**Background**

Crews who clean large water mains now carry the jet equipment into the drained pipe by hand. They need an unmanned tracked carrier that takes a water-jet head and its hose along a main of 2.2 m bore while the crew stays outside. It is lowered in by crane, driven through standing water and grit, and charged between jobs.

**Goals**

- Carry 120 kg of jet head and hose on top. The jet head's base has six M6 screws, in two rows 240 mm apart, 120 mm between screws.
- Travel at 20 m/min or more, turn on the spot, climb 20 degrees and hold there without power.
- Drive with 1,500 W in all, from 48 V on board.
- Run for three hours of mostly level travel on one charge.
- Take orders by radio or by tether. Any stop button, a lost radio signal or a cut tether must stop both drives and jet.
- Let the crew isolate the supply from outside, behind a lock.

**Constraints**

- No more than 1,450 mm long, 950 mm wide and 470 mm high, lifting points included.
- No more than 400 kg without its load.
- Pass over debris 40 mm high.
- Protection to IP65, since the jet sprays back on the machine.
- Liftable by crane with its load on.
- Any gas that charging gives off must not reach anything that can spark.
- Five machines a year, built to order. It is a middle-priced special machine: cost matters, but less than a breakdown inside a main.
- The maker is a steel fabricator with a machine shop. There is no money for moulds or dies, and the deburring drum takes pieces up to 300 mm only.

## Design

**What the main asks of the machine**

1. **Load cases at the limits.** I size for 400 kg plus 120 kg, or 5,100 N.
   - Climb: 5,100 × sin 20° plus 5% rolling drag is 1,984 N. On a 137.5 mm pitch radius that is 136 N m a side.
   - Spot turn: at a friction of 0.7 over 828 mm of track, 0.7 × 5,100 × 0.828 / 4 = 739 N m. Tracks 662 mm apart need 154 N m a side for this, or 171 with rolling drag.
   - Lifting: if two slings at 45 degrees take everything, each eye sees 3.6 kN.

**Fitting two drives between the tracks**

2. **Motors lie lengthwise.** Each side has a 750 W, 48 V servomotor on a 100:1 right-angle gearbox. Putting both motors in line with the sprockets takes 2 × (112 + 172) mm for gearboxes and motors, plus 21 mm for their mountings: 589 mm. The hull is 432 mm wide inside, and even at the full 950 mm width it would have only 540 mm.
   - Torque: 2.4 N m × 100 × 70% gives about 165 N m rated. The driver allows 330 N m for short turns.
   - Speed: 12 teeth × 72 mm × 30 rpm = 26 m/min.
   - Holding: the 4 N m spring brake gives 400 N m through the ratio, before losses.

3. **The sprocket has its own bearings.** Hung on the gearbox, it would pull 181.5 mm from the gearbox's middle. Instead a 42CrMo4 shaft runs in two 6208 bearings in a turned C45 housing. Full recoil puts about 8 kN on the sprocket and rated drive adds 165 / 0.1375 = 1.2 kN. Half the machine's weight, 2.55 kN at right angles to that, brings the sum to 9.5 kN, so the outer bearing sees 9.5 × 114 / 60 = 18 kN, against about 19 kN static rating. Full recoil at peak torque would reach 20 kN. That is over the rating and stays open: a stronger bearing, such as a 6308, and a housing to suit must go in before release. The 30 mm gearbox end is weakest in torsion: counting only the 26 mm under its keyseat, 330 N m gives 96 MPa. A 10 mm pad, 224 × 235 mm, spreads the load over the 4 mm hull wall.

**Running gear that lives in grit**

4. **Rubber tracks, 180 mm wide.** Steel tracks would scratch the main. Four rollers a side carry the machine and a fifth carries the upper run. Each rolls on two treads that straddle the guide horns, so it stays off the sprocket holes. Two 6204 bearings sit behind lip seals, which run on hardened sleeves that can be replaced. A finger could reach the teeth and the track's run-in on an open sprocket, so a 5 mm plate, bolted to the track frame, covers each from outside. It leaves 7 mm to the rubber, and the horns run 28 mm behind its face, the teeth 48 mm.

5. **A sprung idler.** A plain screw tensioner would pass the full jolt of a trapped stone to the track. In reverse at peak torque the idler takes 2 × 330 / 0.1375 = 4.8 kN. The spring is fitted at 215 N/mm × 25 mm = 5.4 kN, so reversing doesn't move it; a stone does, by up to 12 mm. An M20 rod adjusts the track over 50 mm, through an 80 mm spanner hole in the outer plate.

**A hull with few ways in for water**

6. **A welded box of S235.** A cast or moulded hull needs tooling that five machines can't pay for. A 4 mm tub bent to a U, closed by end plates and a top plate, needs only laser, brake, taps and welding. The underside is 50 mm up. A flat front would touch a ramp at 16 degrees; raked back at 45 degrees, it clears 37. At the rear, a cabinet and door that ended 50 mm up would touch at about 14 degrees. Cabinet, door and hinges stay at least 75 mm up, which clears 22 and costs 17 mm of doorway height.

7. **One deck plate from end to end.** A separate battery cover would speed battery changes, but adds a seam in the spray. The 8 mm aluminium deck seals on 12 mm rims with 24 screws. Window and hatch lie on sponge over its openings, and blind nuts keep their screw holes closed. The 12 mm hatch carries the jet head: 600 N at 58 mm from each screw row gives about 4 MPa.

**Batteries need air, electrics need sealing**

8. **A bay of their own.** Four sealed 12 V, 40 Ah lead-acid blocks give 1.92 kWh. A lithium pack would be lighter, but needs a management system, and the mass limit allows lead. Two bulkheads and a lid shut the bay off from the electrics. Charging 24 cells asks for 28 × 0.05 × 24 × 8 × 40 / 1000 = 10.8 cm² of opening; two hooded stacks have 12 cm² each, one in and one out.

9. **Cables.** Two welded steel ducts cross the bay, power on the right and signals on the left. No cable crosses a moving joint.

10. **Stopping doesn't depend on the controller.** A two-channel safety relay runs through the machine's stop button and then the tether's button or the radio receiver. Its contacts cut the contactor, both drivers' safe-torque inputs and the jet's permit. The isolator sits behind the locked rear door.

**Making five a year**

- Hull, frames, guards and brackets: laser-cut S235, bent where needed and welded, then painted.
- Rims: flat bar, sawn, drilled and tapped.
- Rollers, hubs, housings, shafts and sleeves: turned. Treads, teeth and the sleeves' seal lands are hardened; the sprocket hubs' seal lands are hard chromed.
- Window: milled polycarbonate, which lets the radio signal through.
- Edges: small loose plates are tumbled. Deck, hatch, top plate, outer frame plates and sprocket guards exceed the 300 mm drum, so a chamfer mill breaks their edges.
- Bought: tracks, motors, gearboxes, bearings, seals, batteries, drivers, switchgear, sockets, hinges and lock.

**Assembly and service**

1. Weld the drive pads into the open tub, then bulkheads with ducts, end plates, top plate, rims and stacks. Paint, then fit glands, sockets, receiver, isolator, breather and stop button while the hull is still empty.
2. Build rollers, idlers and track frames on the bench. Bolt each frame on from inside the hull with eight M12 bolts.
3. Lower in the gearmotors, push the shaft cartridges in from outside, and fit hubs and sprockets.
4. Draw the idlers back, lever the tracks on and tension them. Then bolt on the sprocket guards.
5. Fit power plate, safety relay, control board and cables, then batteries and their lid.
6. Fit cabinet, deck, eyes, window and hatch, and spray-test.

Most of the electrics are reached through door, window and hatch. Changing batteries means taking off the jet head, the hatch, which covers six deck screws, the deck, and the bay's lid and clamp.

**Check against the brief**

- Load of 120 kg on six M6: met, 4 MPa in a hatch that yields at about 160.
- 20 m/min: met, 26. Spot turn: met on flat ground, 171 of 330 N m peak. Missed in the main: crosswise, the door's lower edge would lie √(632² + 927.5²) = 1,122 mm from its axis, outside the 1,100 mm radius. Cabinet, door and hinges must end about 30 mm higher, the cabinet's frame and the hull's rear lower edge, which lie up to 1,106 mm out, about 10 mm higher, and the torque there be worked out.
- Climb 20 degrees: met for torque, 136 of 165 N m, and for holding, 120 of 400. Met at an abrupt ramp foot on flat ground too: the door's lower edge lies 218 mm behind the sprocket's axis and 97.5 mm below it, and 218 × sin 22° + 97.5 × cos 22° = 172.1 mm stays within the track's 172.5 mm radius. Once the treads have worn by 6 mm it clears 20 degrees, so that is their wear limit.
- 1,500 W and 48 V: met, 2 × 750 W and 4 × 12 V.
- Three hours: to be tested. 255 N × 0.43 m/s is 110 W at the tracks, or about 250 W with losses and controls. That makes 0.75 kWh, against 0.96 kWh at half discharge; hose drag is not counted.
- Radio, tether and stops: met in the circuit, to be tested on the machine. Isolation behind a lock: met.
- Size: met, 1,313 × 842 × 423 mm over lock and eyes.
- Mass: met. Adding up the pieces gives an estimate of 342 kg, to be weighed.
- Debris of 40 mm: met, 50.
- Standing water: met for the hull up to its underside, 50 mm. Deeper isn't shown, as IP65 doesn't cover immersion: the buyer must name a depth, and the seals of hull, cabinet and running gear be chosen and tested for it.
- IP65: to be tested for the electrics. Missed in the battery bay, which is only splash-proof because it must breathe; it has a drain and a leak probe. Will the buyer accept that? If not, the stacks need watertight membrane caps for work in the main, with an interlock that keeps the charger off while one is on. They stay off for an hour after charging too, as the cells still give off gas. The model that follows has neither caps nor interlock, and the buyer's answer holds up its release.
- Crane lift: to be tested under proof load. With 8 mm of steel over each eye's hole, 3.6 kN × 40 / 8 would bend it to about 140 MPa. S355 breaks at 470 MPa, which is 3.4 times that where lifting gear asks for four. The eyes have 16 mm over the hole and 13 mm toward their slanted shoulders, where a sling at 45 degrees pulls. Those 13 mm see about 54 MPa, less than an eighth of what breaks them. Each eye's outer M8 screws see about 3.8 kN in shear, or 105 MPa, so they must be of class 8.8 at least; the rim's welds are still to be worked out.
- Gas kept from sparks: met in the layout by the closed bay; its tightness and air flow are to be tested.
- Five a year without moulds or dies: met. Cost: not costed; bought parts and shop hours must be priced first.

Four more weak spots remain. In a round main each track bears on its outer shoulder, about 72 mm off its centreline, so wear and twist there need testing. The sprocket guards may hold grit in, and that twist, or a stone under the track, can press the rubber against a guard's edge; both must be tested. The reach from the hull's side, where no guard stands, fails: a 21 mm gap leads to the sprocket, 80 mm in from the track's edge, and ISO 13857 asks 850 mm behind so wide a slot. A guard must be added there before release. The idlers have no guards: above and ahead of the outer frame plate, a hand can reach where the track runs onto them. Each needs a bolted guard that moves with it; the model that follows has none, and this too holds up its release.

design.py (build123d, millimetres) builds the pieces and their assembly, and ends with product, the parts list, where each made piece names the folder of its shop programs. Its other words: bodies: what moves as one, the first standing still; joins: how the copies of a body hold; joints: a tree, each at 0 in the pose drawn; stops: copies that meet at the end of a range; couples: gears, screws, belts and cables; rolls: how it runs on the floor; springs: their two ends; cables: drawn only; order: each copy with the way it comes from, and how far; show: about six seconds of the product at work; along: threaded on before the wire is fixed; carries: the load of its use; yearly: how many are made in a year; spec: the ratings, loads, sizes and flows of such a product; drives: what moves each axis; tools: tool points with their payload. Part 1 of 4:

FILE: design.py
"""Tracked carrier for water-main cleaning. X runs across to the right track, Y forward from the cabinet, Z up."""

import math

from build123d import *


WIDTH, HEIGHT = 842, 355
SIDES = {"right": 1, "left": -1}
PITCHES = {3: 0.5, 4: 0.7, 5: 0.8, 6: 1, 8: 1.25, 10: 1.5, 12: 1.75, 20: 2.5}  # ISO metric coarse
CLEAR = {3: 3.4, 4: 4.5, 5: 5.5, 6: 6.6, 8: 9, 10: 11, 12: 13.5, 20: 22}  # ISO 273 medium
SEALED_HOLE = 12.5  # M12 under a bonded seal, whose lip ends at 14.1
SINK = 2.24  # ISO 10642 head, in diameters
FINE_PITCH = 1.5  # glands, sockets and breather
LEAD_IN = 1
EDGE_BREAK = 0.3  # cut edges that a hand meets are chamfered by this much or tumbled, and outside corner welds are dressed
GASKET_T, GASKET_GAP = 2, 1.6  # solid rubber: free, and as its screws squeeze it
FOAM_T, FOAM_GAP = 3, 2  # closed-cell sponge: free, and down on its stops


def ring_of(count, circle, start=0):
    """Places on a bolt circle."""
    turns = [math.radians(start + 360 * k / count) for k in range(count)]
    return [(circle / 2 * math.cos(a), circle / 2 * math.sin(a)) for a in turns]


def grid(xs, ys):
    return [(x, y) for x in xs for y in ys]


def both(size, centre=0):
    return centre + size, centre - size


def spread(first, last, count):
    return [first + (last - first) * k / (count - 1) for k in range(count)]


# Rubber track 180 x 72 x 35 and its sprocket
TRACK_W, TRACK_PITCH, TRACK_LINKS, TEETH = 180, 72, 35, 12
PITCH_R = TEETH * TRACK_PITCH / math.tau
TRACK_R, CARCASS_R, INNER_R = 172.5, 152, 130
LUG_BASE, LUG_TOP, LUG_SLANT, LUG_GAP, LUG_SHOULDER = 48, 28, 13, 26, 18
HORN_H, HORN_GAP, HORN_SPAN, HORN_L = 22, 28, 60, 28
TOOTH_HOLE_W, TOOTH_HOLE_L = 22, 36
TRACK_X, AXLE_Z, SPROCKET_Y = (WIDTH - TRACK_W) / 2, TRACK_R, 204
WHEELBASE = (TRACK_LINKS - TEETH) * TRACK_PITCH / 2
IDLER_Y = SPROCKET_Y + WHEELBASE
WHEEL_T, WHEEL_PILOT, WHEEL_PLAY = 20, 70, 0.6  # sprocket and idler wheel
TOOTH_TIP_R, TOOTH_TIP_W, TOOTH_ROOT_W, TOOTH_ROUND = 151, 14, 28, 4  # the links seat on the root circle, with backlash
SPOKES, SPOKE_W, SPOKE_ROUND, WHEEL_RIM = 6, 14, 8, 16
SPROCKET_BOLTS, SPROCKET_BOSS_D = ring_of(SPOKES, 100), 132
IDLER_BOLTS, IDLER_BOSS_D = ring_of(SPOKES, 88), 116

# Hull
HULL_L, HULL_HALF, HULL_T, HULL_BEND = 1290, 220, 4, 6
RIM_HALF, RIM_T, RIM_H, DECK_T = 200, 12, 40, 8
LEDGE_Z = HEIGHT - DECK_T - GASKET_GAP - RIM_H
FLOOR_Z, WALL_TOP = 50, LEDGE_Z - HULL_T
OVERHANG, REAR_T = 60, 8
TUB_Y0, TUB_Y1 = OVERHANG + REAR_T, HULL_L - OVERHANG - HULL_T
NOSE_CHIN, NOSE_RAKE, NOSE_ANGLE = 18, 74, 45  # the tracks meet a sill or a 37 degree ramp before the hull does
INSIDE_HALF, INSIDE_Z = HULL_HALF - HULL_T, FLOOR_Z + HULL_T
MOUTH_HALF, MOUTH_Y, MOUTH_R = 184, 80, 12  # end openings of the top plate
RIM_MID, RIM_TOP = RIM_HALF - RIM_T / 2, LEDGE_Z + RIM_H
RIM_TAP, RIM_DRILL = 13, 16
PORT_Z, PORTS = 324, {"tether": (-80, 20), "jet": (0, 20), "charge": (100, 25)}  # place and thread
BULKHEAD_YS = (507, 951)  # they shut the battery bay off from all that sparks
DUCT_X, DUCT_Z, DUCT_D, DUCT_WALL, DUCT_OUT, DUCT_PLAY = 190, 172, 38, 2, 5, 0.4  # cable ways through the bay
DUCT_L = BULKHEAD_YS[1] - BULKHEAD_YS[0] + HULL_T + 2 * DUCT_OUT
GROMMET_BORE, GROMMET_L, GROMMET_LIP, GROMMET_TIGHT = 30, 10, 2, 0.2
BOSS_L, BOSS_W, BOSS_H, BOSS_WELD = 40, 16, 20, 6

# Deck and its panels
DECK_HALF, DECK_LIP, DECK_R = 205, 2, 3
DECK_Z = HEIGHT - DECK_T
END_SCREW_XS = spread(-RIM_MID, RIM_MID, 4)
SIDE_SCREW_YS = spread(RIM_T / 2, HULL_L - RIM_T / 2, 10)[1:-1]
DECK_SCREWS = grid(END_SCREW_XS, (RIM_T / 2, HULL_L - RIM_T / 2)) + grid(both(RIM_MID), SIDE_SCREW_YS)
PANEL_Z, PANEL_R, OPENING_R = HEIGHT + FOAM_GAP, 3, 6
WINDOW_W, WINDOW_L, WINDOW_T, WINDOW_Y, WINDOW_LAP = 350, 220, 8, 138, 20
WINDOW_SCREWS = grid((-115, 0, 115), both((WINDOW_L - WINDOW_LAP) / 2)) + grid(both((WINDOW_W - WINDOW_LAP) / 2), (0,))
WINDOW_HOLE = 9  # room for the pane to grow
HATCH_W, HATCH_L, HATCH_T, HATCH_Y, HATCH_LAP = 396, 390, 12, 976, 40
HATCH_SCREWS = grid(both((HATCH_W - HATCH_LAP) / 2), spread(-(HATCH_L - HATCH_LAP) / 2, (HATCH_L - HATCH_LAP) / 2, 3)) + grid((0,), both((HATCH_L - HATCH_LAP) / 2))
TOOL_FIXINGS = grid(both(120), spread(-120, 120, 3))  # six blind M6 in the hatch for the jet head

# Blind nuts, bonded in from inside: no screw hole opens into the hull. The nuts of window and battery lid are the stops of their sponge; hatch and cabinet bear on washers round theirs
PANEL_WASHER = (10.5, 20, FOAM_GAP)  # ISO 7089 M10
PANEL_NUT = dict(size=6, hole=10, length=DECK_T + FOAM_GAP - 0.5, head=(13, 7))
WINDOW_NUT = dict(size=5, hole=8, length=DECK_T + FOAM_GAP + WINDOW_T, head=(11, 3))
LID_NUT = dict(size=5, hole=8, length=HULL_T + FOAM_GAP, head=(11, 10))
NUT_TAP, NUT_DRILL, BOND_PLAY, NUT_ROOM = 10, 13, 0.05, 1

# Lifting eyes
EYE_W, EYE_T, EYE_FOOT, EYE_H, EYE_SHOULDER, EYE_TOP_W = 76, 12, 13, 97, 64, 30  # heights from the screws; 16 mm of steel stands over the hole
EYE_HOLE, EYE_HOLE_H, EYE_ROUND, EYE_CORNER = 40, 61, 12, 3
EYE_YS, EYE_Z, EYE_SCREW_XS = (48, HULL_L - 48), 326, (-27, 0, 27)
EYE_BORE, EYE_BORE_DEPTH = 14, 7
EYE_BLOCK_L, EYE_BLOCK_W, EYE_TAP, EYE_DRILL = 2 * (EYE_YS[0] - RIM_T), 20, 11, 14  # blind threads behind the rim

# Cabinet, door and lock
SHEET_T, SHEET_BEND, CORNER_GAP = 2, 2, 0.2
FOLD = SHEET_T + SHEET_BEND
FLANGE_T, FLANGE_LAND, FLANGE_SILL = 3, 16, 5  # the cabinet's frame, which bears on its sponge all round; its sill stays under the isolator
CABINET_W, CABINET_H, CABINET_D = 398, 225, OVERHANG - FOAM_GAP - FLANGE_T
CABINET_FOOT = 75  # cabinet, door and hinges reach no lower, and clear the foot of a 22 degree ramp
CABINET_Z = CABINET_FOOT + CABINET_H / 2
CABINET_NUTS, CABINET_HOLE = grid(both(208), both(78, 175)), 7
DOOR_W, DOOR_H, DOOR_D, DOOR_FACE, DOOR_Z = 378, 221, 12, 14, 185.5
DOORWAY_W, DOORWAY_H, DOORWAY_R = 320, 179, 8
DOOR_SEAL_W, DOOR_SEAL_H, DOOR_SEAL_IN, DOOR_SEAL_R, DOOR_SEAL_CROWN = 14, 13.8, 6, 20, 5  # hollow profile, which the door's flat inside squeezes by 13%
DOG_X, DOG_L, DOG_H, DOG_T, DOG_GAP = 130, 18, 30, 4, 1.5  # under the doorway's top edge: the shut door can't be lifted off its pins
HINGE_D, HINGE_L, HINGE_PIN, HINGE_PIN_L, HINGE_STAND = 10, 60, 6, 20, 6
DOOR_SWING = 188.2  # until it lies against the right track
HINGE_X, HINGE_ZS = DOOR_W / 2 + HINGE_STAND, both(74, DOOR_Z)
LOCK_X, LOCK_D, LOCK_H = -135, 32, 7
LOCK_THREAD, LOCK_FLATS, LOCK_GRIP, LOCK_SQUARE = 22, 20, DOOR_FACE + SHEET_T, 8
LOCK_CUTOUT, SQUARE_PLAY = (22.5, 20.3), 0.4  # standard cut-out of a quarter-turn lock
CAM_L, CAM_W, CAM_T, CAM_RAMP, CAM_RAMP_ANGLE = 35, 20, 5, 2, 7  # the ramp across its leading corner draws the door onto the seal over 40 degrees

# Scraper behind the right track
SCRAPER_T, SCRAPER_W, SCRAPER_BEND, SCRAPER_ANGLE = 5, 20, 6, 45
SCRAPER_Y, SCRAPER_Z = 53, 172  # where its foot ends
SCRAPER_FOOT, SCRAPER_ARM, SCRAPER_BLADE, SCRAPER_RISES = 60, 29, 62, (20, 17)
SCRAPER_PAD_L, SCRAPER_PAD_W, SCRAPER_PAD_T, SCRAPER_PAD_X = 40, 24, 8, 40
SCRAPER_SCREWS = both(10, SCRAPER_PAD_X)

# Final drive; Z of its pieces counts outward from the hull wall
DRIVE_BEARING, DRIVE_SEAL, DRIVE_CLIP = (40, 80, 18), (55, 72, 8), (83.5, 2.5)  # 6208; DIN 3760; DIN 472 groove and thickness
DRIVE_BEARING_ZS, DRIVE_SEAL_Z = (-12, 48), 71
RACE_SPACER_BORE, RACE_SPACER_PLAY = 72, 0.2  # between the outer rings
DRIVE_BOLTS = ring_of(6, 130)
PAD_ROOT_GAP, PAD_BEVEL = 1, 5  # the pad's foot is seal-welded to the floor, and its bevel clears the tub's bend
PAD_L, PAD_ZS, PAD_R, PAD_T, PAD_PLAY, WALL_BORE = 224, (INSIDE_Z + PAD_ROOT_GAP, 290), 40, 10, 0.4, 98  # the pad takes the track's pull to the rear plate, floor and top plate
SPIGOT_D, SPIGOT_L, SPIGOT_PLAY = 95, 19, 0.05
HOUSING_FLANGE_D, HOUSING_FLANGE_T, HOUSING_D, HOUSING_L = 154, 12, 96, 86
MAZE_D, MAZE_Z, MAZE_GAP = 84, 80, 1
O_RING, O_GROOVE_D, O_GROOVE_W, O_RING_Z = (90, 3), 90.6, 4, -9
SHAFT_END_D, SHAFT_Z0, SHAFT_STEP, SHAFT_COLLAR, SHAFT_Z1, SHAFT_TAP, SHAFT_DRILL = 30, -124, -17, 48, 121, 26, 32
SEAT_TIGHT, BORE_TIGHT, SLIP = 0.01, 0.02, 0.02  # a bearing's turning ring is tight (k6, N7) and its standing ring slides (H7, g6), as do hub and gearbox
GEAR_KEY, GEAR_KEY_Z, HUB_KEY, HUB_KEY_Z = (8, 7, 70, 4), -75, (12, 8, 40, 5), 96  # DIN 6885 A: width, height, length, depth
KEY_TOP_PLAY = 0.3
SPROCKET_SEAT = TRACK_X - WHEEL_T / 2 - HULL_HALF
HUB_Z0, HUB_Z1, HUB_FLANGE_D = DRIVE_BEARING_ZS[1] + DRIVE_BEARING[2], SHAFT_Z1 + 2, 124
CAP_D, CAP_T, CAP_RING, CAP_RING_DEPTH = 64, 12, (50, 3), 2.4  # its O-ring shuts the keyway
GEARBOX_W, GEARBOX_R, GEARBOX_OFFSET, GEARBOX_NOSE, GEAR_RATIO = 112, 86, 75, 110, 100
GEARBOX_D, GEARBOX_GASKET_T, GEARBOX_RECESS, GEARBOX_TAP = 156, 0.5, 6, 22
GEARBOX_X = INSIDE_HALF - PAD_T - GEARBOX_GASKET_T - GEARBOX_W / 2
MOTOR_FLANGE, MOTOR_FLANGE_T, MOTOR_PILOT, MOTOR_SHAFT, MOTOR_SHAFT_L, MOTOR_L = 80, 8, 70, 19, 35, 172  # 80 mm servo flange
MOTOR_BOLTS, MOTOR_TAP, MOTOR_PLUG_X, MOTOR_PLUGS = ring_of(4, 90, 45), 14, 56, {"power": 70, "encoder": 150}
MOTOR_Y, MOTOR_Z = SPROCKET_Y + GEARBOX_NOSE, AXLE_Z + GEARBOX_OFFSET

# Rollers and idlers
CLIP_IN, CLIP_PLAY, SEAL_IN, SEAL_W = 16, 0.15, 11, 7  # depths from the hub's face
HUB_GAP, AXLE_PLAY, AXLE_SHORT, SLOT_FLARE = 3, 0.4, 1, 3  # the unit slips into its slots; its bolts then draw the cheeks onto the sleeves
SLEEVE_PLAY, SLEEVE_PLUG, SLEEVE_MAZE, SLEEVE_T, SLEEVE_LAP, SLEEVE_FILLET = 0.05, 3, 0.5, 2, 5, 0.6  # plug and flange make a labyrinth before the lip
ROLLER_D, ROLLER_WAIST, ROLLER_HUB_D, ROLLER_EDGE, ROLLER_FILLET = 110, HORN_SPAN + 2, 58, 1, 3  # two treads on the unbroken rubber beside the horns
IDLER_FLANGE_D, IDLER_FLANGE_T = 106, 10
AXLE_TAP, AXLE_DRILL, AXLE_WASHER = 26, 32, (13.5, 44, 4)  # ISO 7094: it spans the slots, and hooks each slider over its frame plate
ROLLER_Z, CARRIER_Y, CARRIER_Z = AXLE_Z - INNER_R + ROLLER_D / 2, 465, AXLE_Z + INNER_R - ROLLER_D / 2
ROLLERS = [(y, ROLLER_Z) for y in spread(410, 800, 4)] + [(CARRIER_Y, CARRIER_Z)]

# Track frame
FRAME_T, FRAME_GAP = 5, 96
FRAME_Y0, FRAME_KNEE, FRAME_BROW, FRAME_Y1, FRAME_Z0, FRAME_Z1, FRAME_NOSE, FRAME_ROUND = 365, 875, 1040, 1092, 74, 260, 38, 15
FRAME_HUMP, FRAME_HUMP_W, FRAME_SCALLOP, FRAME_SCALLOP_W = 22, 56, 22, 34
FRAME_IN, FRAME_OUT = TRACK_X - FRAME_GAP / 2 - FRAME_T, TRACK_X + FRAME_GAP / 2 + FRAME_T
FRAME_HOLES = [((402, 208), 44), ((602, 188), 80)]  # wash-out hole; hole that passes a 30 mm spanner
GUARD_GAP, GUARD_SCREWS = 7, [(388, 157), (485, 157), (393, 246)]  # sprocket guard: its gap to the rubber, and its M5 threads in the outer plate
GUARD_STEPS = [(380, 132), (500, 132), (500, 182), (376, 182), (376, 234), (426, 234)]  # round the first roller's washer, the wash-out hole and the carrier roller's cap
WEB_Z0, WEB_Z1, WEB_Y = 146, 250, 370
ROOF_Y0, ROOF_ROOT, ROOF_Y1, ROOF_SLOT = 535, 865, 1035, 48  # its prongs stiffen both plates beside the idler
FRAME_WINDOWS = [((y, 185), 76) for y in (700, 800)]  # in the inner plate
FOOT_YS, FOOT_W, FOOT_H, FOOT_T, FOOT_VENT, FOOT_BOLTS = (BULKHEAD_YS[0], 935), 104, 112, 15, 30, grid(both(38), both(40))
SPACER_W, SPACER_H, SPACER_WALL, SPACER_R, SPACER_DRAIN = 50, 80, 4, 8, 6
BONDED_SEAL, SMALL_BONDED_SEAL = (12, 19, 1.5), (4, 7, 1)  # under the screws that water could follow
SPACER_L = FRAME_IN - HULL_HALF - FOOT_T

# Tensioner
TENSION, RECOIL = (-40, 10), 12
ROD_Z, ROD_L, ROD_TIP, THRUST_Y, THRUST_T = AXLE_Z, 310, 883, 599, 12
THRUST_Z0 = 102  # the thrust plate reaches down between two rollers, so that 46 mm of its outer seam lie under the spanner hole
ARM_T, ARM_R, FORK_PLAY = 8, 23, 1
FORK_GAP = FRAME_GAP - 2 * (ARM_T + FORK_PLAY)
YOKE_Y, YOKE_T, YOKE_H = 856, 12, 34
SLIDER_L, SLIDER_H, SLIDER_T, SLIDER_R, SLIDE_PLAY = 44, 28, 8, 3, 1
SPRING_D, SPRING_WIRE, SPRING_COILS, SPRING_L, SPRING_FREE = 64, 12, 7, 150, 175  # 215 N/mm: 5.4 kN fitted, against 4.8 kN in reverse at peak torque; 7.9 kN on the stop
GUIDE_FLANGE_T, GUIDE_D, GUIDE_NOSE_D, GUIDE_BORE, GUIDE_FLAT = 8, 36, 28, 20.5, 12
GUIDE_Y, GUIDE_L = YOKE_Y - SPRING_L - GUIDE_FLANGE_T, GUIDE_FLANGE_T + SPRING_L + YOKE_T
NUT_H, THIN_NUT_H, BIG_WASHER_T = 18, 10, 3  # M20 nuts and washer

# Wheel units, between cheeks that stand a span apart: bearing, DIN 472 groove and thickness, axle's collar and flats, seal land
ROLLER = dict(bearing=(20, 47, 14), clip=(49.5, 1.75), collar=26, flats=17, land=25, span=FRAME_GAP, cheek=FRAME_T)  # 6204
IDLER = dict(bearing=(25, 52, 15), clip=(55, 2), collar=31, flats=22, land=30, span=FORK_GAP, cheek=ARM_T)  # 6205

# Batteries and their bay
BATTERY_W, BATTERY_L, BATTERY_H, BATTERY_PLAY, POLE_X, POLE_Y, POLE_H = 165, 197, 170, 2, 55, 70, 4
HANDLE_L, HANDLE_W, HANDLE_T, HANDLE_WELL = 110, 18, 8, (76, 28)
BATTERY_R, BAND_H = 5, 15  # sponge tape round each foot takes up the play and the cases' scatter
BATTERY_GAP, MAT_T = BOSS_W + 2 * BATTERY_PLAY, 5  # the mat lifts the cases over the bosses' welds and the tray's bends
BAY_Y, BATTERY_X, BATTERY_Z = sum(BULKHEAD_YS) / 2, BATTERY_W / 2 + BATTERY_PLAY, INSIDE_Z + SHEET_T + MAT_T
BATTERY_YS = both((BATTERY_L + BATTERY_GAP) / 2, BAY_Y)
TRAY_W, TRAY_L = 2 * (BATTERY_W + 2 * BATTERY_PLAY + SHEET_T), 2 * (BATTERY_L + BATTERY_PLAY + SHEET_T) + BATTERY_GAP
TRAY_H, TRAY_SILL, LIMBER_H = 24, 34, 12  # water leaves the tray by a limber hole in each side
CLAMP_L, CLAMP_W, CLAMP_T, CLAMP_ROD_L, CLAMP_ROD_Z = 230, 56, 5, 190, 250
CLAMP_Z = BATTERY_Z + BATTERY_H + GASKET_GAP
BAY_MOUTH_W, BAY_MOUTH_L, BRIDGE_W = 340, 424, 32
LID_W, LID_L, LID_T, LID_LAP, LID_Z = 372, 484, 4, 16, LEDGE_Z + FOAM_GAP  # on its stops it squeezes the sponge by 33%, and by 29% between the screws
LID_SCREWS = grid(both((LID_W - LID_LAP) / 2), spread(*both((LID_L - LID_LAP) / 2), 5)) + grid(both(60), both((LID_L - LID_LAP) / 2))
LEAD_Z, LEAD_GLAND = 262, 16
LEAD_GLANDS = grid(both(BATTERY_X + POLE_X), (LEAD_Z,))
DRAIN_AT, DRAIN_THREAD, DRAIN_PLUG_L, DRAIN_KEY = (-190, BAY_Y), 16, 8, 8  # DIN 906, flush with the underside

# The bay breathes through two hooded stacks on the left ledge, whose sills lie 333 mm over the ground and 98 over the poles
STACK_YS, STACK_L, STACK_D, STACK_H = (645, 865), 150, 16, 28  # inlet, outlet
STACK_X, AIR_SLOT_X, AIR_SLOT_L, AIR_SLOT_W = RIM_HALF + STACK_D, -208.5, 140, 9  # 12 cm2 in and 12 out, where EN 62485 asks 11
DOWNTAKE_H = 100  # it leads the fresh air down under the cells' tops
STANDOFF_D, STANDOFF_L, STANDOFF_XS, STANDOFF_H = 7.1, 10, both(50), 18  # self-clinching M5; height over the ledge
HOOD_L, HOOD_D, HOOD_H, HOOD_LIFT = 170, STANDOFF_L + STACK_D - FOAM_GAP, 30, 9  # the air passes under its skirt and over the sill by 15 cm2
HOOD_SEAL_W = 10  # sponge tape on the rim: what runs off the deck can't get behind the hood

# Electrics. A unit: its place, case, screws and terminals
PLATE_W, PLATE_L, PLATE_T, PLATE_Y, PLATE_Z = 350, 190, 5, 1055, INSIDE_Z + BOSS_H
PLATE_BOLTS = grid(both(160), (-70,)) + grid(both(61), (80,))
LUG_T, TERMINAL_H = 3, 8
DRIVER = dict(at=grid(both(120), (15,)), case=(97, 126, 34), screws=grid(both(35), both(70)),
              terminals={"motor": (0, -10, 16), "encoder": (-32, -45, 12), "bus in": (32, -45, 10), "bus out": (-32, 10, 10), "plus": (-25, 45, 10), "minus": (25, 45, 10), "logic": (0, 54, 8)})
FUSE_BLOCK = dict(at=[(0, -70)], case=(100, 44, 28), screws=grid(both(57), (0,)),
                  terminals={"pack plus": (10, -10, 10), "pack minus": (-38, -10, 10), "fused": (38, 12, 10), "charge": (38, -10, 12), "minus right": (-10, 12, 10), "minus left": (-38, 12, 10), "minus small": (-14, -10, 8)})
DIODE = dict(at=[(105, -80)], case=(40, 24, 14), screws=grid(both(26), (0,)), terminals={"in": (10, 0, 12), "out": (-10, 0, 12)})
PRECHARGER = dict(at=[(-105, -80)], case=(50, 26, 22), screws=grid(both(31), (0,)), terminals={"in": (-16, 0, 10), "bypass": (0, 0, 10), "coil": (16, 0, 10)})
CONTACTOR = dict(at=[(0, -12)], case=(70, 50, 46), screws=grid(both(42), (0,)),
                 terminals={"in": (22, -12, 10), "tap": (4, -12, 8), "out right": (22, 12, 10), "out left": (-4, 12, 10), "coil": (-24, -12, 8), "bypass": (-24, 4, 8)})
CONVERTER = dict(at=[(0, 58)], case=(74, 60, 30), screws=grid(both(44), (0,)),
                 terminals={"plus": (4, -15, 8), "minus": (-14, -15, 8), "out": (10, 15, 10), "logic right": (27, 15, 8), "logic left": (-14, 15, 8)})
RELAY = dict(at=[(-62, 205)], case=(70, 80, 14), screws=grid(both(42), (0,)), terminals={"stop": (-13, 30, 10), "coil": (12, -30, 10), "permit": (24, 10, 10)})
RECEIVER = dict(at=[(-75, 220)], case=(110, 76, 30), screws=grid((0,), both(45)), terminals={"plug": (30, -20, 12)})
ANTENNA_X, ANTENNA_D, ANTENNA_L = -35, 8, 70
BOARD_W, BOARD_H, BOARD_T, BOARD_R, BOARD_AT, BOARD_STAND, BOARD_HOLE = 130, 100, 1.6, 3, (65, 186), 8, 3.2
BOARD_SCREWS = grid(both(60), both(45)) + grid((0,), both(32))
GLAND_ZS, GLAND_SIZES = (100, 270), {12: (15, 12, 16.7, 17, 22, 5.5), 16: (19, 15.2, 21.2, 19, 25, 7.5)}  # flats, neck, cap, its height, length, bore
GLANDS = {"coil": (0, 0), "bus": (25, 0), "leak": (50, 0), "feed": (75, 0), "stop": (-7, 1), "receiver": (25, 1), "tether": (57, 1), "jet": (89, 1)}  # place and row
BOARD_PLUG_Y, BOARD_PLUG_H, PERMIT_PLUG = 42, 10, (-56, 10)  # Micro-Fit headers
STOP_Z, STOP_HOLE, STOP_DEPTH = 230, 22.5, 48  # in the middle of the front wall: ahead of both tracks and 241 mm from each, and the overhang keeps knocks off it
ISOLATOR_AT, ISOLATOR_W, ISOLATOR_HOLE, ISOLATOR_DEPTH, ISOLATOR_STUD_X, ISOLATOR_SCREWS = (-58, 118), 68, 52, 48, 13, grid(both(27), both(27))  # behind the door
VENT_X, VENT_Z, VENT_THREAD, VENT_HOLE, VENT_D, VENT_IN = 130, 255, 40, 40.5, 60, 16
LEAK_X, LEAK_GLAND_Z = -194, 100
LEAK_AT, LEAK_H, LEAK_PLUG_Y = [(50, 230), (LEAK_X, 1060), (LEAK_X, 860)], 14, 10  # behind the bay, ahead of it and in it
BULKHEAD_TAPS = {LEAD_GLAND: LEAD_GLANDS, 12: [(LEAK_X, LEAK_GLAND_Z)]}
TIE_Y, TIE_BORE = 400, 28
SOCKET_IN, SOCKET_BACK = RIM_T, 24


def disc(d, z0, z1, mode=Mode.ADD):
    with Locations((0, 0, (z0 + z1) / 2)):
        Cylinder(d / 2, abs(z1 - z0), mode=mode)


def block(w, l, z0, z1, at=(0, 0), mode=Mode.ADD):
    with Locations((*at, (z0 + z1) / 2)):
        Box(w, l, abs(z1 - z0), mode=mode)


def holes(places, d):
    """Round holes in the open sketch."""
    with Locations(*places):
        Circle(d / 2, mode=Mode.SUBTRACT)


def half_section(outside, bore=()):
    """Section of a turned piece, from its outside and its bore, each as (diameter, z) with z rising."""
    inner = list(bore) or [(0, outside[0][1]), (0, outside[-1][1])]
    with BuildSketch(Plane.XZ) as section:
        Polygon(*[(d / 2, z) for d, z in [*outside, *inner[::-1]]], align=None)
    return section.sketch


def broken(d, z0, z1, edge=LEAD_IN):
    """A diameter with both ends chamfered: an outside, or with a negative edge a bore."""
    return [(d - 2 * edge, z0), (d, z0 + abs(edge)), (d, z1 - abs(edge)), (d - 2 * edge, z1)]


def tapped(size, thread, depth):
    """A blind tapped hole down from z = 0, with the drill's point."""
    core = round(size - PITCHES[size], 1)
    with BuildPart() as hole:
        revolve(half_section([(0, -depth - core / 2 / math.tan(math.radians(59))), (core, -depth), (core, -thread), (size, -thread), (size, 0)], [(0, 0)]), Axis.Z)
    return hole.part


def placed(unit, places):
    return [(x + u, y + v) for x, y in unit["at"] for u, v in places]


def shifted(places, x=0, y=0):
    return [(u + x, v + y) for u, v in places]


# Hull weldment


FRAME_BOLTS = [place for y in FOOT_YS for place in shifted(FOOT_BOLTS, y, AXLE_Z)]


def wall_outline():
    """A side wall with its laser-cut holes: X up from the hull's underside, Y forward."""
    top, knee, chin = WALL_TOP - FLOOR_Z, (NOSE_CHIN + NOSE_RAKE, TUB_Y1), (NOSE_CHIN, TUB_Y1 - NOSE_RAKE)
    with BuildSketch() as outline:
        Polygon((0, TUB_Y0), (top, TUB_Y0), (top, TUB_Y1), knee, chin, (0, chin[1]), align=None)
        fillet(outline.vertices().sort_by_distance(knee)[0], HULL_BEND)
        fillet(outline.vertices().sort_by_distance(chin)[0], HULL_BEND + HULL_T)
        for places, d in (([(SPROCKET_Y, AXLE_Z)], WALL_BORE), (shifted(DRIVE_BOLTS, SPROCKET_Y, AXLE_Z), CLEAR[10])):
            holes([(z - FLOOR_Z, y) for y, z in places], d)
    return outline.sketch


def make_hull_tub():
    with BuildPart() as tub:
        with BuildSketch(Plane.XZ.offset(-TUB_Y0)) as section:
            Rectangle(2 * HULL_HALF, WALL_TOP - FLOOR_Z, align=(Align.CENTER, Align.MIN))
            fillet(section.vertices().group_by(Axis.Y)[0], HULL_BEND + HULL_T)
            with Locations((0, HULL_T)):
                RectangleRounded(2 * INSIDE_HALF, WALL_TOP, HULL_BEND, align=(Align.CENTER, Align.MIN), mode=Mode.SUBTRACT)
        extrude(amount=TUB_Y0 - TUB_Y1)
        with BuildSketch(Plane.ZY):
            add(wall_outline())
            holes([(z - FLOOR_Z, y) for y, z in FRAME_BOLTS], SEALED_HOLE)
        extrude(amount=WIDTH / 2, both=True, mode=Mode.INTERSECT)
        with Locations(DRAIN_AT):
            disc(DRAIN_THREAD, 0, HULL_T, Mode.SUBTRACT)
    return tub.part


def end_outline():
    with BuildSketch() as outline:
        with Locations((0, FLOOR_Z)):
            Rectangle(2 * HULL_HALF, WALL_TOP - FLOOR_Z, align=(Align.CENTER, Align.MIN))
        fillet(outline.vertices().group_by(Axis.Y)[0], HULL_BEND + HULL_T)
    return outline.sketch


REAR_TAPS = {3: shifted(BOARD_SCREWS, *BOARD_AT), 4: placed(RELAY, RELAY["screws"]) + placed(RECEIVER, RECEIVER["screws"]) + shifted(ISOLATOR_SCREWS, *ISOLATOR_AT),
             12: [(x, GLAND_ZS[row]) for x, row in GLANDS.values()]}


def make_rear_plate():
    with BuildPart() as plate:
        with BuildSketch():
            add(end_outline())
            holes(CABINET_NUTS, PANEL_NUT["hole"])
            holes([ISOLATOR_AT], ISOLATOR_HOLE)
            for size, places in REAR_TAPS.items():
                holes(places, size)
        extrude(amount=REAR_T)
    return plate.part


def make_front_plate():
    """Z points into the hull; the lower part is raked back between two bends."""
    mitre = HULL_T * math.tan(math.radians(NOSE_ANGLE / 2))
    knee, chin = (FLOOR_Z + NOSE_CHIN + NOSE_RAKE, HULL_T), (FLOOR_Z + NOSE_CHIN, NOSE_RAKE + HULL_T)
    outer_knee, outer_chin = shifted([knee, chin], -mitre, -HULL_T)
    with BuildPart() as plate:
        with BuildSketch(Plane.YZ) as section:
            Polygon((WALL_TOP, 0), (WALL_TOP, HULL_T), knee, chin, (FLOOR_Z, chin[1]), (FLOOR_Z, NOSE_RAKE), outer_chin, outer_knee, align=None)
            for corner, radius in ((knee, HULL_BEND), (outer_chin, HULL_BEND), (chin, HULL_BEND + HULL_T), (outer_knee, HULL_BEND + HULL_T)):
                fillet(section.vertices().sort_by_distance(corner)[0], radius)
        extrude(amount=HULL_HALF, both=True)
        fillet(plate.edges().filter_by(Axis.Z).group_by(Axis.Y)[0], HULL_BEND + HULL_T)
        with Locations((VENT_X, VENT_Z)):
            Hole(VENT_HOLE / 2)
        with Locations((0, STOP_Z)):
            Hole(STOP_HOLE / 2)
    return plate.part


LID_NUTS = shifted(LID_SCREWS, 0, BAY_Y)
LID_SEATS = shifted(LID_NUTS, 0, -HULL_L / 2)


def make_top_plate():
    with BuildPart() as plate:
        with BuildSketch():
            Rectangle(2 * RIM_HALF, HULL_L)
            Rectangle(2 * HULL_HALF, HULL_L - 2 * OVERHANG)
            ahead, behind = both(BAY_MOUTH_L / 2 + BRIDGE_W, BAY_Y)
            for y0, y1 in ((MOUTH_Y, behind), (ahead, HULL_L - MOUTH_Y)):
                with Locations((0, (y0 + y1 - HULL_L) / 2)):
                    RectangleRounded(2 * MOUTH_HALF, y1 - y0, MOUTH_R, mode=Mode.SUBTRACT)
            with Locations((0, BAY_Y - HULL_L / 2)):
                RectangleRounded(BAY_MOUTH_W, BAY_MOUTH_L, MOUTH_R, mode=Mode.SUBTRACT)
            with Locations(*[(AIR_SLOT_X, y - HULL_L / 2) for y in STACK_YS]):
                SlotOverall(AIR_SLOT_L, AIR_SLOT_W, rotation=90, mode=Mode.SUBTRACT)
            holes(LID_SEATS, LID_NUT["hole"])
        extrude(amount=HULL_T)
    return plate.part


def make_bulkhead():
    with BuildPart() as plate:
        with BuildSketch() as outline:
            with Locations((0, (INSIDE_Z + WALL_TOP) / 2)):
                Rectangle(2 * INSIDE_HALF, WALL_TOP - INSIDE_Z)
            fillet(outline.vertices().group_by(Axis.Y)[0], HULL_BEND)
            holes(grid(both(DUCT_X), (DUCT_Z,)), DUCT_D + DUCT_PLAY)
        extrude(amount=HULL_T)
    return plate.part


def make_front_bulkhead():
    with BuildPart() as plate:
        add(make_bulkhead())
        for size, places in BULKHEAD_TAPS.items():
            with Locations(*places):
                Hole(size / 2)
    return plate.part


def make_cable_duct():
    return ring(DUCT_D - 2 * DUCT_WALL, DUCT_D, DUCT_L)


SIDE_RIM_L = HULL_L - 2 * RIM_T
SIDE_RIM_TAPS = [y - HULL_L / 2 for y in SIDE_SCREW_YS]
EYE_HOLES = [y + x - HULL_L / 2 for y in EYE_YS for x in EYE_SCREW_XS]


def rim_bar(length, taps, cross_holes):
    """Flat bar along X, with the deck's threads in its top edge and holes across it, as (x, z, diameter)."""
    with BuildPart() as bar:
        block(length, RIM_T, 0, RIM_H)
        with Locations(*[(x, 0, RIM_H) for x in taps]):
            add(tapped(6, RIM_TAP, RIM_DRILL), mode=Mode.SUBTRACT)
        for x, z, size in cross_holes:
            with Locations(Location((x, 0, z - LEDGE_Z), (90, 0, 0))):
                Cylinder(size / 2, RIM_T, mode=Mode.SUBTRACT)
    return bar.part


def make_side_rim():
    return rim_bar(SIDE_RIM_L, SIDE_RIM_TAPS, [(x, EYE_Z, CLEAR[8]) for x in EYE_HOLES])


def make_port_rim():
    return rim_bar(2 * RIM_HALF, END_SCREW_XS, [(x, PORT_Z, size) for x, size in PORTS.values()])


def make_front_rim():
    return rim_bar(2 * RIM_HALF, END_SCREW_XS, [])


def make_eye_block():
    with BuildPart() as bar:
        block(EYE_BLOCK_L, EYE_BLOCK_W, -EYE_BLOCK_W, 0)
        with Locations(*grid(EYE_SCREW_XS, (0,))):
            add(tapped(8, EYE_TAP, EYE_DRILL), mode=Mode.SUBTRACT)
    return bar.part


def pad_outline():
    """About the sprocket's axis, with Y up."""
    with BuildSketch() as outline:
        with Locations((0, sum(PAD_ZS) / 2 - AXLE_Z)):
            Rectangle(PAD_L, PAD_ZS[1] - PAD_ZS[0])
        fillet(outline.vertices().group_by(Axis.Y)[-1], PAD_R)
        holes(DRIVE_BOLTS, CLEAR[10])
    return outline.sketch


def make_drive_pad():
    """Its face z = PAD_T lies on the wall."""
    with BuildPart() as pad:
        extrude(pad_outline(), amount=PAD_T)
        chamfer(pad.edges().group_by(Axis.Y)[0].sort_by(Axis.Z)[-1], PAD_BEVEL)
        with Locations((0, 0, PAD_T)):
            CounterSinkHole((SPIGOT_D + PAD_PLAY) / 2, (SPIGOT_D + PAD_PLAY) / 2 + LEAD_IN, counter_sink_angle=90)
    return pad.part


SCRAPER_TAPS = [(x - SCRAPER_PAD_X, 0) for x in SCRAPER_SCREWS]


def make_scraper_pad():
    with BuildPart() as pad:
        with BuildSketch():
            RectangleRounded(SCRAPER_PAD_L, SCRAPER_PAD_W, PANEL_R)
            holes(SCRAPER_TAPS, 6)
        extrude(amount=SCRAPER_PAD_T)
    return pad.part


def make_floor_boss():
    with BuildPart() as boss:
        block(BOSS_L, BOSS_W, 0, BOSS_H)
        Hole(8 / 2)
    return boss.part


def pan_wall(span, length, height):
    """One wall of a folded pan, span / 2 out along X, with its bend and its corner tongues."""
    x = span / 2
    with BuildPart() as wall:
        with BuildSketch(Plane.XZ):
            with Locations((x - FOLD, FOLD)):
                Circle(FOLD)
                Circle(SHEET_BEND, mode=Mode.SUBTRACT)
                Rectangle(FOLD, FOLD, align=(Align.MIN, Align.MAX), mode=Mode.INTERSECT)
        extrude(amount=length / 2 - FOLD, both=True)
        block(SHEET_T, length - 2 * (SHEET_T + CORNER_GAP), FOLD, height, (x - SHEET_T / 2, 0))
    return wall.part


def pan(width, length, height):
    """A sheet pan with four walls."""
    with BuildPart() as shell:
        block(width - 2 * FOLD, length - 2 * FOLD, 0, SHEET_T)
        with PolarLocations(0, 2):
            add(pan_wall(width, length, height))
        with PolarLocations(0, 2, 90):
            add(pan_wall(length, width, height))
    return shell.part


def tray_openings():
    with BuildSketch() as openings:
        with Locations(*shifted(grid((0,), BATTERY_YS), 0, -BAY_Y)):
            with Locations(*grid(both(BATTERY_X), (0,))):
                RectangleRounded(BATTERY_W - TRAY_SILL, BATTERY_L - 2 * TRAY_SILL, MOUTH_R)
        with Locations(*grid(both(BATTERY_X), (0,))):
            RectangleRounded(BOSS_L + 2 * BOSS_WELD, BOSS_W + 2 * BOSS_WELD, OPENING_R)
    return openings.sketch


def limbers(reach):
    """From each floor boss outward."""
    with BuildSketch() as slots:
        with Locations(*grid(both((BATTERY_X + reach) / 2), (0,))):
            Rectangle(reach - BATTERY_X, BOSS_W)
    return slots.sketch


def make_battery_tray():
    with BuildPart() as tray:
        add(pan(TRAY_W, TRAY_L, TRAY_H))
        extrude(tray_openings(), amount=SHEET_T, mode=Mode.SUBTRACT)
        extrude(limbers(TRAY_W / 2), amount=LIMBER_H, mode=Mode.SUBTRACT)
    return tray.part


def make_battery_mat():
    with BuildPart() as mat:
        with BuildSketch():
            RectangleRounded(TRAY_W - 2 * FOLD, TRAY_L - 2 * FOLD, OPENING_R)
            add(tray_openings(), mode=Mode.SUBTRACT)
            add(limbers(TRAY_W / 2), mode=Mode.SUBTRACT)
        extrude(amount=MAT_T)
    return mat.part


def make_battery_lid():
    with BuildPart() as lid:
        with BuildSketch():
            RectangleRounded(LID_W, LID_L, PANEL_R)
            holes(LID_SCREWS, CLEAR[5])
        extrude(amount=LID_T)
    return lid.part


def air_channel(height):
    """A folded channel that rises along Y; its legs point along Z, to the wall that closes it."""
    with BuildPart() as channel:
        with BuildSketch(Plane.XZ) as section:
            Rectangle(STACK_L, STACK_D, align=(Align.CENTER, Align.MIN))
            fillet(section.vertices().group_by(Axis.Y)[0], FOLD)
            with Locations((0, SHEET_T)):
                RectangleRounded(STACK_L - 2 * SHEET_T, 2 * STACK_D, SHEET_BEND, align=(Align.CENTER, Align.MIN), mode=Mode.SUBTRACT)
        extrude(amount=-height)
    return channel.part


STANDOFFS = grid(STANDOFF_XS, (STANDOFF_H,))
HOOD_SCREWS = shifted(STANDOFFS, 0, -HOOD_LIFT)


def make_vent_stack():
    with BuildPart() as stack:
        add(air_channel(STACK_H))
        with Locations(*STANDOFFS):
            Hole(STANDOFF_D / 2)
    return stack.part


def make_vent_downtake():
    return air_channel(DOWNTAKE_H)


def make_vent_hood():
    """Skirt, roof and two ends; it is open downward, at y = 0."""
    with BuildPart() as hood:
        add(pan(HOOD_L, 2 * HOOD_H, HOOD_D))
        split(bisect_by=Plane.ZX)
        with Locations(*HOOD_SCREWS):
            Hole(CLEAR[5] / 2)
    return hood.part


def clamp_strip(thickness):
    with BuildPart() as strip:
        with BuildSketch():
            RectangleRounded(CLAMP_L, CLAMP_W, OPENING_R)
            holes(grid(both(BATTERY_X), (0,)), CLEAR[8])
        extrude(amount=thickness)
    return strip.part


def make_battery_clamp():
    return clamp_strip(CLAMP_T)


def make_clamp_pad():
    return clamp_strip(GASKET_T)


PLATE_TAPS = [p for unit in (DRIVER, FUSE_BLOCK, DIODE, PRECHARGER, CONTACTOR, CONVERTER) for p in placed(unit, unit["screws"])]


def make_power_plate():
    with BuildPart() as plate:
        with BuildSketch():
            RectangleRounded(PLATE_W, PLATE_L, OPENING_R)
            holes(PLATE_BOLTS, CLEAR[8])
            holes(PLATE_TAPS, 4)
        extrude(amount=PLATE_T)
    return plate.part


# Deck, panels and eyes

WINDOW_NUTS, HATCH_NUTS = shifted(WINDOW_SCREWS, 0, WINDOW_Y), shifted(HATCH_SCREWS, 0, HATCH_Y)


def make_deck():
    with BuildPart() as deck:
        with BuildSketch():
            with Locations((0, HULL_L / 2)):
                RectangleRounded(2 * DECK_HALF, HULL_L + 2 * DECK_LIP, DECK_R)
            with Locations(*grid(both(DECK_HALF), EYE_YS)):
                Rectangle(2 * (DECK_HALF - RIM_HALF + SLIDE_PLAY), EYE_W + 2 * SLIDE_PLAY, mode=Mode.SUBTRACT)
            for y, width, length, lap in ((WINDOW_Y, WINDOW_W, WINDOW_L, WINDOW_LAP), (HATCH_Y, HATCH_W, HATCH_L, HATCH_LAP)):
                with Locations((0, y)):
                    RectangleRounded(width - 2 * lap, length - 2 * lap, OPENING_R, mode=Mode.SUBTRACT)
            holes(WINDOW_NUTS, WINDOW_NUT["hole"])
            holes(HATCH_NUTS, PANEL_NUT["hole"])
        extrude(amount=DECK_T)
        with Locations(*[(x, y, DECK_T) for x, y in DECK_SCREWS]):
            CounterSinkHole(CLEAR[6] / 2, 6 * SINK / 2, counter_sink_angle=90)
    return deck.part


def blind_nut_outside(nut):
    shank, (head, height) = nut["hole"] - BOND_PLAY, nut["head"]
    return [*broken(head, -height, 0, 0.5)[:2], (head, 0), (shank, 0), *broken(shank, 0, nut["length"], 0.3)[2:]]


def blind_nut(nut):
    """Its head lies under z = 0."""
    with BuildPart() as part:
        revolve(half_section(blind_nut_outside(nut)), Axis.Z)
        with Locations((0, 0, nut["length"])):
            add(tapped(nut["size"], NUT_TAP, NUT_DRILL), mode=Mode.SUBTRACT)
    return part.part


def make_panel_nut():
    return blind_nut(PANEL_NUT)


def make_window_nut():
    return blind_nut(WINDOW_NUT)


def make_lid_nut():
    return blind_nut(LID_NUT)


def gasket(width, length, land, screws, hole, thickness=FOAM_T):
    with BuildPart() as frame:
        with BuildSketch():
            RectangleRounded(width, length, PANEL_R)
            RectangleRounded(width - 2 * land, length - 2 * land, OPENING_R, mode=Mode.SUBTRACT)
            holes(screws, hole)
        extrude(amount=thickness)
    return frame.part


def make_deck_gasket():
    return gasket(2 * RIM_HALF, HULL_L, RIM_T, shifted(DECK_SCREWS, 0, -HULL_L / 2), CLEAR[6], GASKET_T)


def make_window_gasket():
    return gasket(WINDOW_W, WINDOW_L, WINDOW_LAP, WINDOW_SCREWS, WINDOW_NUT["hole"] + NUT_ROOM)


def make_hatch_gasket():
    return gasket(HATCH_W, HATCH_L, HATCH_LAP, HATCH_SCREWS, PANEL_WASHER[1] + NUT_ROOM)


def make_lid_gasket():
    return gasket(LID_W, LID_L, LID_LAP, LID_SCREWS, LID_NUT["hole"] + NUT_ROOM)


def make_isolator_gasket():
    with BuildPart() as pad:
        with BuildSketch():
            RectangleRounded(ISOLATOR_W, ISOLATOR_W, OPENING_R)
            holes([(0, 0)], ISOLATOR_HOLE)
            holes(ISOLATOR_SCREWS, CLEAR[4])
        extrude(amount=GASKET_T)
    return pad.part


def make_window():
    with BuildPart() as pane:
        with BuildSketch():
            RectangleRounded(WINDOW_W, WINDOW_L, PANEL_R)
            holes(WINDOW_SCREWS, WINDOW_HOLE)
        extrude(amount=WINDOW_T)
    return pane.part


def make_hatch():
    with BuildPart() as hatch:
        with BuildSketch():
            RectangleRounded(HATCH_W, HATCH_L, PANEL_R)
            holes(TOOL_FIXINGS, PANEL_NUT["hole"])
        extrude(amount=HATCH_T)
        with Locations(*[(x, y, HATCH_T) for x, y in HATCH_SCREWS]):
            CounterSinkHole(CLEAR[6] / 2, 6 * SINK / 2, counter_sink_angle=90)
    return hatch.part


def make_lifting_eye():
    with BuildPart() as eye:
        with BuildSketch() as outline:
            half = [(EYE_W / 2, -EYE_FOOT), (EYE_W / 2, EYE_SHOULDER), (EYE_TOP_W / 2, EYE_H)]
            Polygon(*half, *[(-x, y) for x, y in half[::-1]], align=None)
            fillet(outline.vertices().filter_by(lambda v: v.Y > 0), EYE_ROUND)
            fillet(outline.vertices().filter_by(lambda v: v.Y < 0), EYE_CORNER)
            holes([(0, EYE_HOLE_H)], EYE_HOLE)
        extrude(amount=EYE_T)
        with Locations(*[(x, 0, EYE_T) for x in EYE_SCREW_XS]):
            CounterBoreHole(CLEAR[8] / 2, EYE_BORE / 2, EYE_BORE_DEPTH)
    return eye.part


# Cabinet and door: Z points into the machine and Y down


def doorway():
    with BuildSketch() as opening:
        with Locations((0, CABINET_Z - DOOR_Z)):
            RectangleRounded(DOORWAY_W, DOORWAY_H, DOORWAY_R)
    return opening.sketch


def make_cabinet():
    with BuildPart() as cabinet:
        add(pan(CABINET_W, CABINET_H, CABINET_D))
        extrude(doorway(), amount=SHEET_T, mode=Mode.SUBTRACT)
    return cabinet.part


def cabinet_flange():
    """Y up, as on the rear plate."""
    with BuildSketch() as outline:
        add(end_outline())
        with Locations((0, CABINET_Z + (FLANGE_SILL - FLANGE_LAND) / 2)):
            RectangleRounded(CABINET_W - 2 * FLANGE_LAND, CABINET_H - FLANGE_LAND - FLANGE_SILL, OPENING_R, mode=Mode.SUBTRACT)
    return outline.sketch


def make_cabinet_frame():
    with BuildPart() as frame:
        with BuildSketch():
            add(cabinet_flange())
            holes(CABINET_NUTS, CABINET_HOLE)
        extrude(amount=FLANGE_T)
    return frame.part


def make_cabinet_gasket():
    room = PANEL_WASHER[1] + NUT_ROOM
    with BuildPart() as frame:
        with BuildSketch():
            add(cabinet_flange())
            with Locations(*[(x + math.copysign(room / 2, x), z) for x, z in CABINET_NUTS]):
                SlotCenterToCenter(room, room, mode=Mode.SUBTRACT)
        extrude(amount=FOAM_T)
    return frame.part


def double_flat(d, flats):
    with BuildSketch() as outline:
        Circle(d / 2)
        Rectangle(flats, 2 * d, mode=Mode.INTERSECT)
    return outline.sketch


def make_door():
    with BuildPart() as door:
        add(pan(DOOR_W, DOOR_H, DOOR_D))
        extrude(double_flat(*LOCK_CUTOUT).moved(Pos(LOCK_X, 0)), amount=SHEET_T, mode=Mode.SUBTRACT)
    return door.part

def make_door_dog():
    """X points into the cabinet, and its top edge lies on y = 0."""
    with BuildPart() as dog:
        with BuildSketch() as outline:
            Rectangle(DOG_L, DOG_H, align=(Align.MIN, Align.MAX))
            chamfer(outline.vertices().group_by(Axis.X)[-1], SHEET_T)
        extrude(amount=DOG_T)
    return dog.part


def make_door_gasket():
    with BuildPart() as frame:
        with BuildSketch():
            RectangleRounded(DOOR_W - 2 * DOOR_SEAL_IN, DOOR_H - 2 * DOOR_SEAL_IN, DOOR_SEAL_R)
            RectangleRounded(DOOR_W - 2 * (DOOR_SEAL_IN + DOOR_SEAL_W), DOOR_H - 2 * (DOOR_SEAL_IN + DOOR_SEAL_W), DOOR_SEAL_R - DOOR_SEAL_W, mode=Mode.SUBTRACT)
        extrude(amount=DOOR_SEAL_H)
        fillet(frame.edges().group_by(Axis.Z)[-1], DOOR_SEAL_CROWN)
    return frame.part


def cam_blank():
    with BuildPart() as cam:
        with BuildSketch():
            with Locations(((CAM_W / 2 - CAM_L) / 2, 0)):
                RectangleRounded(CAM_L + CAM_W / 2, CAM_W, FOLD)
            Rectangle(LOCK_SQUARE + SQUARE_PLAY, LOCK_SQUARE + SQUARE_PLAY, mode=Mode.SUBTRACT)
        extrude(amount=CAM_T)
    return cam.part


def make_lock_cam():
    with BuildPart() as cam:
        add(cam_blank())
        with BuildSketch(Plane((-CAM_L, CAM_W / 2, 0), (1, -1, 0), (-1, -1, 0))):
            Polygon((0, 0), (CAM_RAMP / math.tan(math.radians(CAM_RAMP_ANGLE)), 0), (0, CAM_RAMP), align=None)
        extrude(amount=CAM_L, both=True, mode=Mode.SUBTRACT)
    return cam.part


def make_scraper():
    """The foot lies along -X on z = 0; arm and blade each bend up from the leg before, and climb along -Y."""
    with BuildPart() as scraper:
        with BuildSketch():
            Rectangle(SCRAPER_FOOT, SCRAPER_W, align=(Align.MAX, Align.CENTER))
            holes([(-x, 0) for x in SCRAPER_SCREWS], CLEAR[6])
        extrude(amount=SCRAPER_T)
        start = Location()
        for length, rise in zip((SCRAPER_ARM, SCRAPER_BLADE), SCRAPER_RISES):
            centre = start * Pos(0, 0, SCRAPER_T + SCRAPER_BEND)
            with BuildSketch(Plane(start * Plane.YZ.location)):
                Rectangle(SCRAPER_W, SCRAPER_T, align=(Align.CENTER, Align.MIN))
            revolve(axis=Axis(centre.position, (0, -1, 0)), revolution_arc=SCRAPER_ANGLE)
            start = centre * Rot(0, -SCRAPER_ANGLE, 0) * Pos(0, 0, -SCRAPER_T - SCRAPER_BEND)
            with BuildSketch(Plane(start)):
                Polygon((0, SCRAPER_W / 2), (0, -SCRAPER_W / 2), (length, -rise - SCRAPER_W / 2), (length, -rise + SCRAPER_W / 2), align=None)
            extrude(amount=SCRAPER_T)
            start = start * Pos(length, -rise)
    return scraper.part


# Final drive

HOUSING_OUTSIDE = [*broken(SPIGOT_D - SPIGOT_PLAY, -SPIGOT_L, 0)[:2], (SPIGOT_D - SPIGOT_PLAY, 0), (HOUSING_FLANGE_D, 0), *broken(HOUSING_FLANGE_D, 0, HOUSING_FLANGE_T)[2:],
                   (HOUSING_D, HOUSING_FLANGE_T), *broken(HOUSING_D, 0, HOUSING_L)[2:]]
HOUSING_BORE = [*broken(DRIVE_BEARING[1] + SLIP, -SPIGOT_L, HUB_Z0, -LEAD_IN)[:2], (DRIVE_BEARING[1] + SLIP, HUB_Z0), (DRIVE_SEAL[1], HUB_Z0),
                *broken(DRIVE_SEAL[1], HUB_Z0, MAZE_Z, -LEAD_IN)[2:], (MAZE_D, MAZE_Z), (MAZE_D, HOUSING_L)]


def make_bearing_housing():
    with BuildPart() as housing:
        revolve(half_section(HOUSING_OUTSIDE, HOUSING_BORE), Axis.Z)
        disc(DRIVE_CLIP[0], DRIVE_BEARING_ZS[0] - DRIVE_CLIP[1] - CLIP_PLAY, DRIVE_BEARING_ZS[0], Mode.SUBTRACT)
        with BuildSketch(Plane.XY.offset(O_RING_Z)):
            Circle(SPIGOT_D / 2 + 1)
            Circle(O_GROOVE_D / 2, mode=Mode.SUBTRACT)
        extrude(amount=O_GROOVE_W / 2, both=True, mode=Mode.SUBTRACT)
        with Locations(*DRIVE_BOLTS):
            Hole(CLEAR[10] / 2)
    return housing.part


def make_gearbox_gasket():
    with BuildPart() as washer:
        with BuildSketch():
            Circle(GEARBOX_D / 2)
            holes([(0, 0)], SPIGOT_D + LEAD_IN)
            holes(DRIVE_BOLTS, CLEAR[10])
        extrude(amount=GEARBOX_GASKET_T)
    return washer.part


SEAT_D, COLLAR_Z = DRIVE_BEARING[0] + SEAT_TIGHT, DRIVE_BEARING_ZS[0] + DRIVE_BEARING[2]
SHAFT_OUTSIDE = [*broken(SHAFT_END_D - SLIP, SHAFT_Z0, SHAFT_STEP)[:2], (SHAFT_END_D - SLIP, SHAFT_STEP), *broken(SEAT_D, SHAFT_STEP, COLLAR_Z)[:2], (SEAT_D, COLLAR_Z),
                 (SHAFT_COLLAR, COLLAR_Z), (SHAFT_COLLAR, DRIVE_BEARING_ZS[1]), (SEAT_D, DRIVE_BEARING_ZS[1]), (SEAT_D, HUB_Z0 - LEAD_IN),
                 (DRIVE_BEARING[0] - SLIP, HUB_Z0), *broken(DRIVE_BEARING[0] - SLIP, HUB_Z0, SHAFT_Z1)[2:]]
RACE_SPACER_D, RACE_SPACER_L = DRIVE_BEARING[1] - RACE_SPACER_PLAY, DRIVE_BEARING_ZS[1] - COLLAR_Z - RACE_SPACER_PLAY
KEYSEATS = [(GEAR_KEY, GEAR_KEY_Z, SHAFT_END_D), (HUB_KEY, HUB_KEY_Z, DRIVE_BEARING[0])]


def make_drive_shaft():
    with BuildPart() as shaft:
        revolve(half_section(SHAFT_OUTSIDE), Axis.Z)
        for (width, height, length, depth), z, d in KEYSEATS:
            with BuildSketch(Plane.YZ.offset(d / 2 - depth)):
                with Locations((0, z)):
                    SlotOverall(length, width, rotation=90)
            extrude(amount=height, mode=Mode.SUBTRACT)
        with Locations((0, 0, SHAFT_Z1)):
            add(tapped(12, SHAFT_TAP, SHAFT_DRILL), mode=Mode.SUBTRACT)
    return shaft.part


def make_bearing_spacer():
    with BuildPart() as spacer:
        revolve(half_section(broken(RACE_SPACER_D, 0, RACE_SPACER_L, 0.5), [(RACE_SPACER_BORE, 0), (RACE_SPACER_BORE, RACE_SPACER_L)]), Axis.Z)
    return spacer.part


def keyway_reach(key, d):
    return d / 2 - key[3] + key[1] + KEY_TOP_PLAY


HUB_OUTSIDE = [*broken(DRIVE_SEAL[0], HUB_Z0, MAZE_Z, 1.5)[:2], (DRIVE_SEAL[0], MAZE_Z + MAZE_GAP), (MAZE_D - 2 * MAZE_GAP, MAZE_Z + MAZE_GAP), (MAZE_D - 2 * MAZE_GAP, HOUSING_L + MAZE_GAP),
               *broken(HUB_FLANGE_D, HOUSING_L + MAZE_GAP, SPROCKET_SEAT), (WHEEL_PILOT, SPROCKET_SEAT), *broken(WHEEL_PILOT, SPROCKET_SEAT, HUB_Z1)[2:]]
CAP_RING_D, CAP_RING_Z = CAP_RING[0] + 2 * CAP_RING[1], HUB_Z1 - CAP_RING_DEPTH
HUB_BORE = [*broken(DRIVE_BEARING[0], HUB_Z0, CAP_RING_Z, -LEAD_IN), (CAP_RING_D, CAP_RING_Z), (CAP_RING_D, HUB_Z1)]


def make_sprocket_hub():
    with BuildPart() as hub:
        revolve(half_section(HUB_OUTSIDE, HUB_BORE), Axis.Z)
        reach = keyway_reach(HUB_KEY, DRIVE_BEARING[0])
        block(reach, HUB_KEY[0], HUB_Z0, HUB_Z1, (reach / 2, 0), Mode.SUBTRACT)
        with Locations(*SPROCKET_BOLTS):
            Hole(10 / 2)
    return hub.part


def spoke_windows(boss):
    with BuildSketch() as windows:
        Circle(INNER_R - WHEEL_RIM)
        Circle(boss / 2, mode=Mode.SUBTRACT)
        with PolarLocations(INNER_R / 2, SPOKES):
            Rectangle(INNER_R, SPOKE_W, mode=Mode.SUBTRACT)
        fillet(windows.vertices(), SPOKE_ROUND)
    return windows.sketch


def make_sprocket():
    with BuildPart() as sprocket:
        with BuildSketch() as outline:
            Circle(INNER_R)
            root = math.sqrt(INNER_R**2 - (TOOTH_ROOT_W / 2) ** 2)
            with PolarLocations(0, TEETH):
                Polygon((root, -TOOTH_ROOT_W / 2), (TOOTH_TIP_R, -TOOTH_TIP_W / 2), (TOOTH_TIP_R, TOOTH_TIP_W / 2), (root, TOOTH_ROOT_W / 2), align=None)
            fillet(outline.vertices(), TOOTH_ROUND)
            holes([(0, 0)], WHEEL_PILOT + WHEEL_PLAY)
            add(spoke_windows(SPROCKET_BOSS_D), mode=Mode.SUBTRACT)
            holes(SPROCKET_BOLTS, CLEAR[10])
        extrude(amount=WHEEL_T)
    return sprocket.part


CAP_OUTSIDE = [(CAP_D, 0), *broken(CAP_D, 0, CAP_T, 1.5)[2:]]


def make_end_cap():
    with BuildPart() as cap:
        revolve(half_section(CAP_OUTSIDE), Axis.Z)
        Hole(SEALED_HOLE / 2)
    return cap.part


# Rollers and idlers


def hub_half(wheel):
    return wheel["span"] / 2 - HUB_GAP


def clip_z(wheel):
    return hub_half(wheel) - CLIP_IN


ROLLER_HALF, IDLER_HALF = hub_half(ROLLER), hub_half(IDLER)
ROLLER_OUTSIDE = [*broken(ROLLER_D, -ROLLER_HALF, -ROLLER_WAIST / 2, ROLLER_EDGE), (ROLLER_HUB_D, -ROLLER_WAIST / 2),
                  (ROLLER_HUB_D, ROLLER_WAIST / 2), *broken(ROLLER_D, ROLLER_WAIST / 2, ROLLER_HALF, ROLLER_EDGE)]
IDLER_HUB_OUTSIDE = [*broken(WHEEL_PILOT, -IDLER_HALF, IDLER_HALF)[:2], (WHEEL_PILOT, -WHEEL_T / 2 - IDLER_FLANGE_T), *broken(IDLER_FLANGE_D, -WHEEL_T / 2 - IDLER_FLANGE_T, -WHEEL_T / 2),
                     (WHEEL_PILOT, -WHEEL_T / 2), *broken(WHEEL_PILOT, -IDLER_HALF, IDLER_HALF)[2:]]


def wheel_bore(wheel):
    return broken(wheel["bearing"][1] - BORE_TIGHT, -hub_half(wheel), hub_half(wheel), -LEAD_IN)
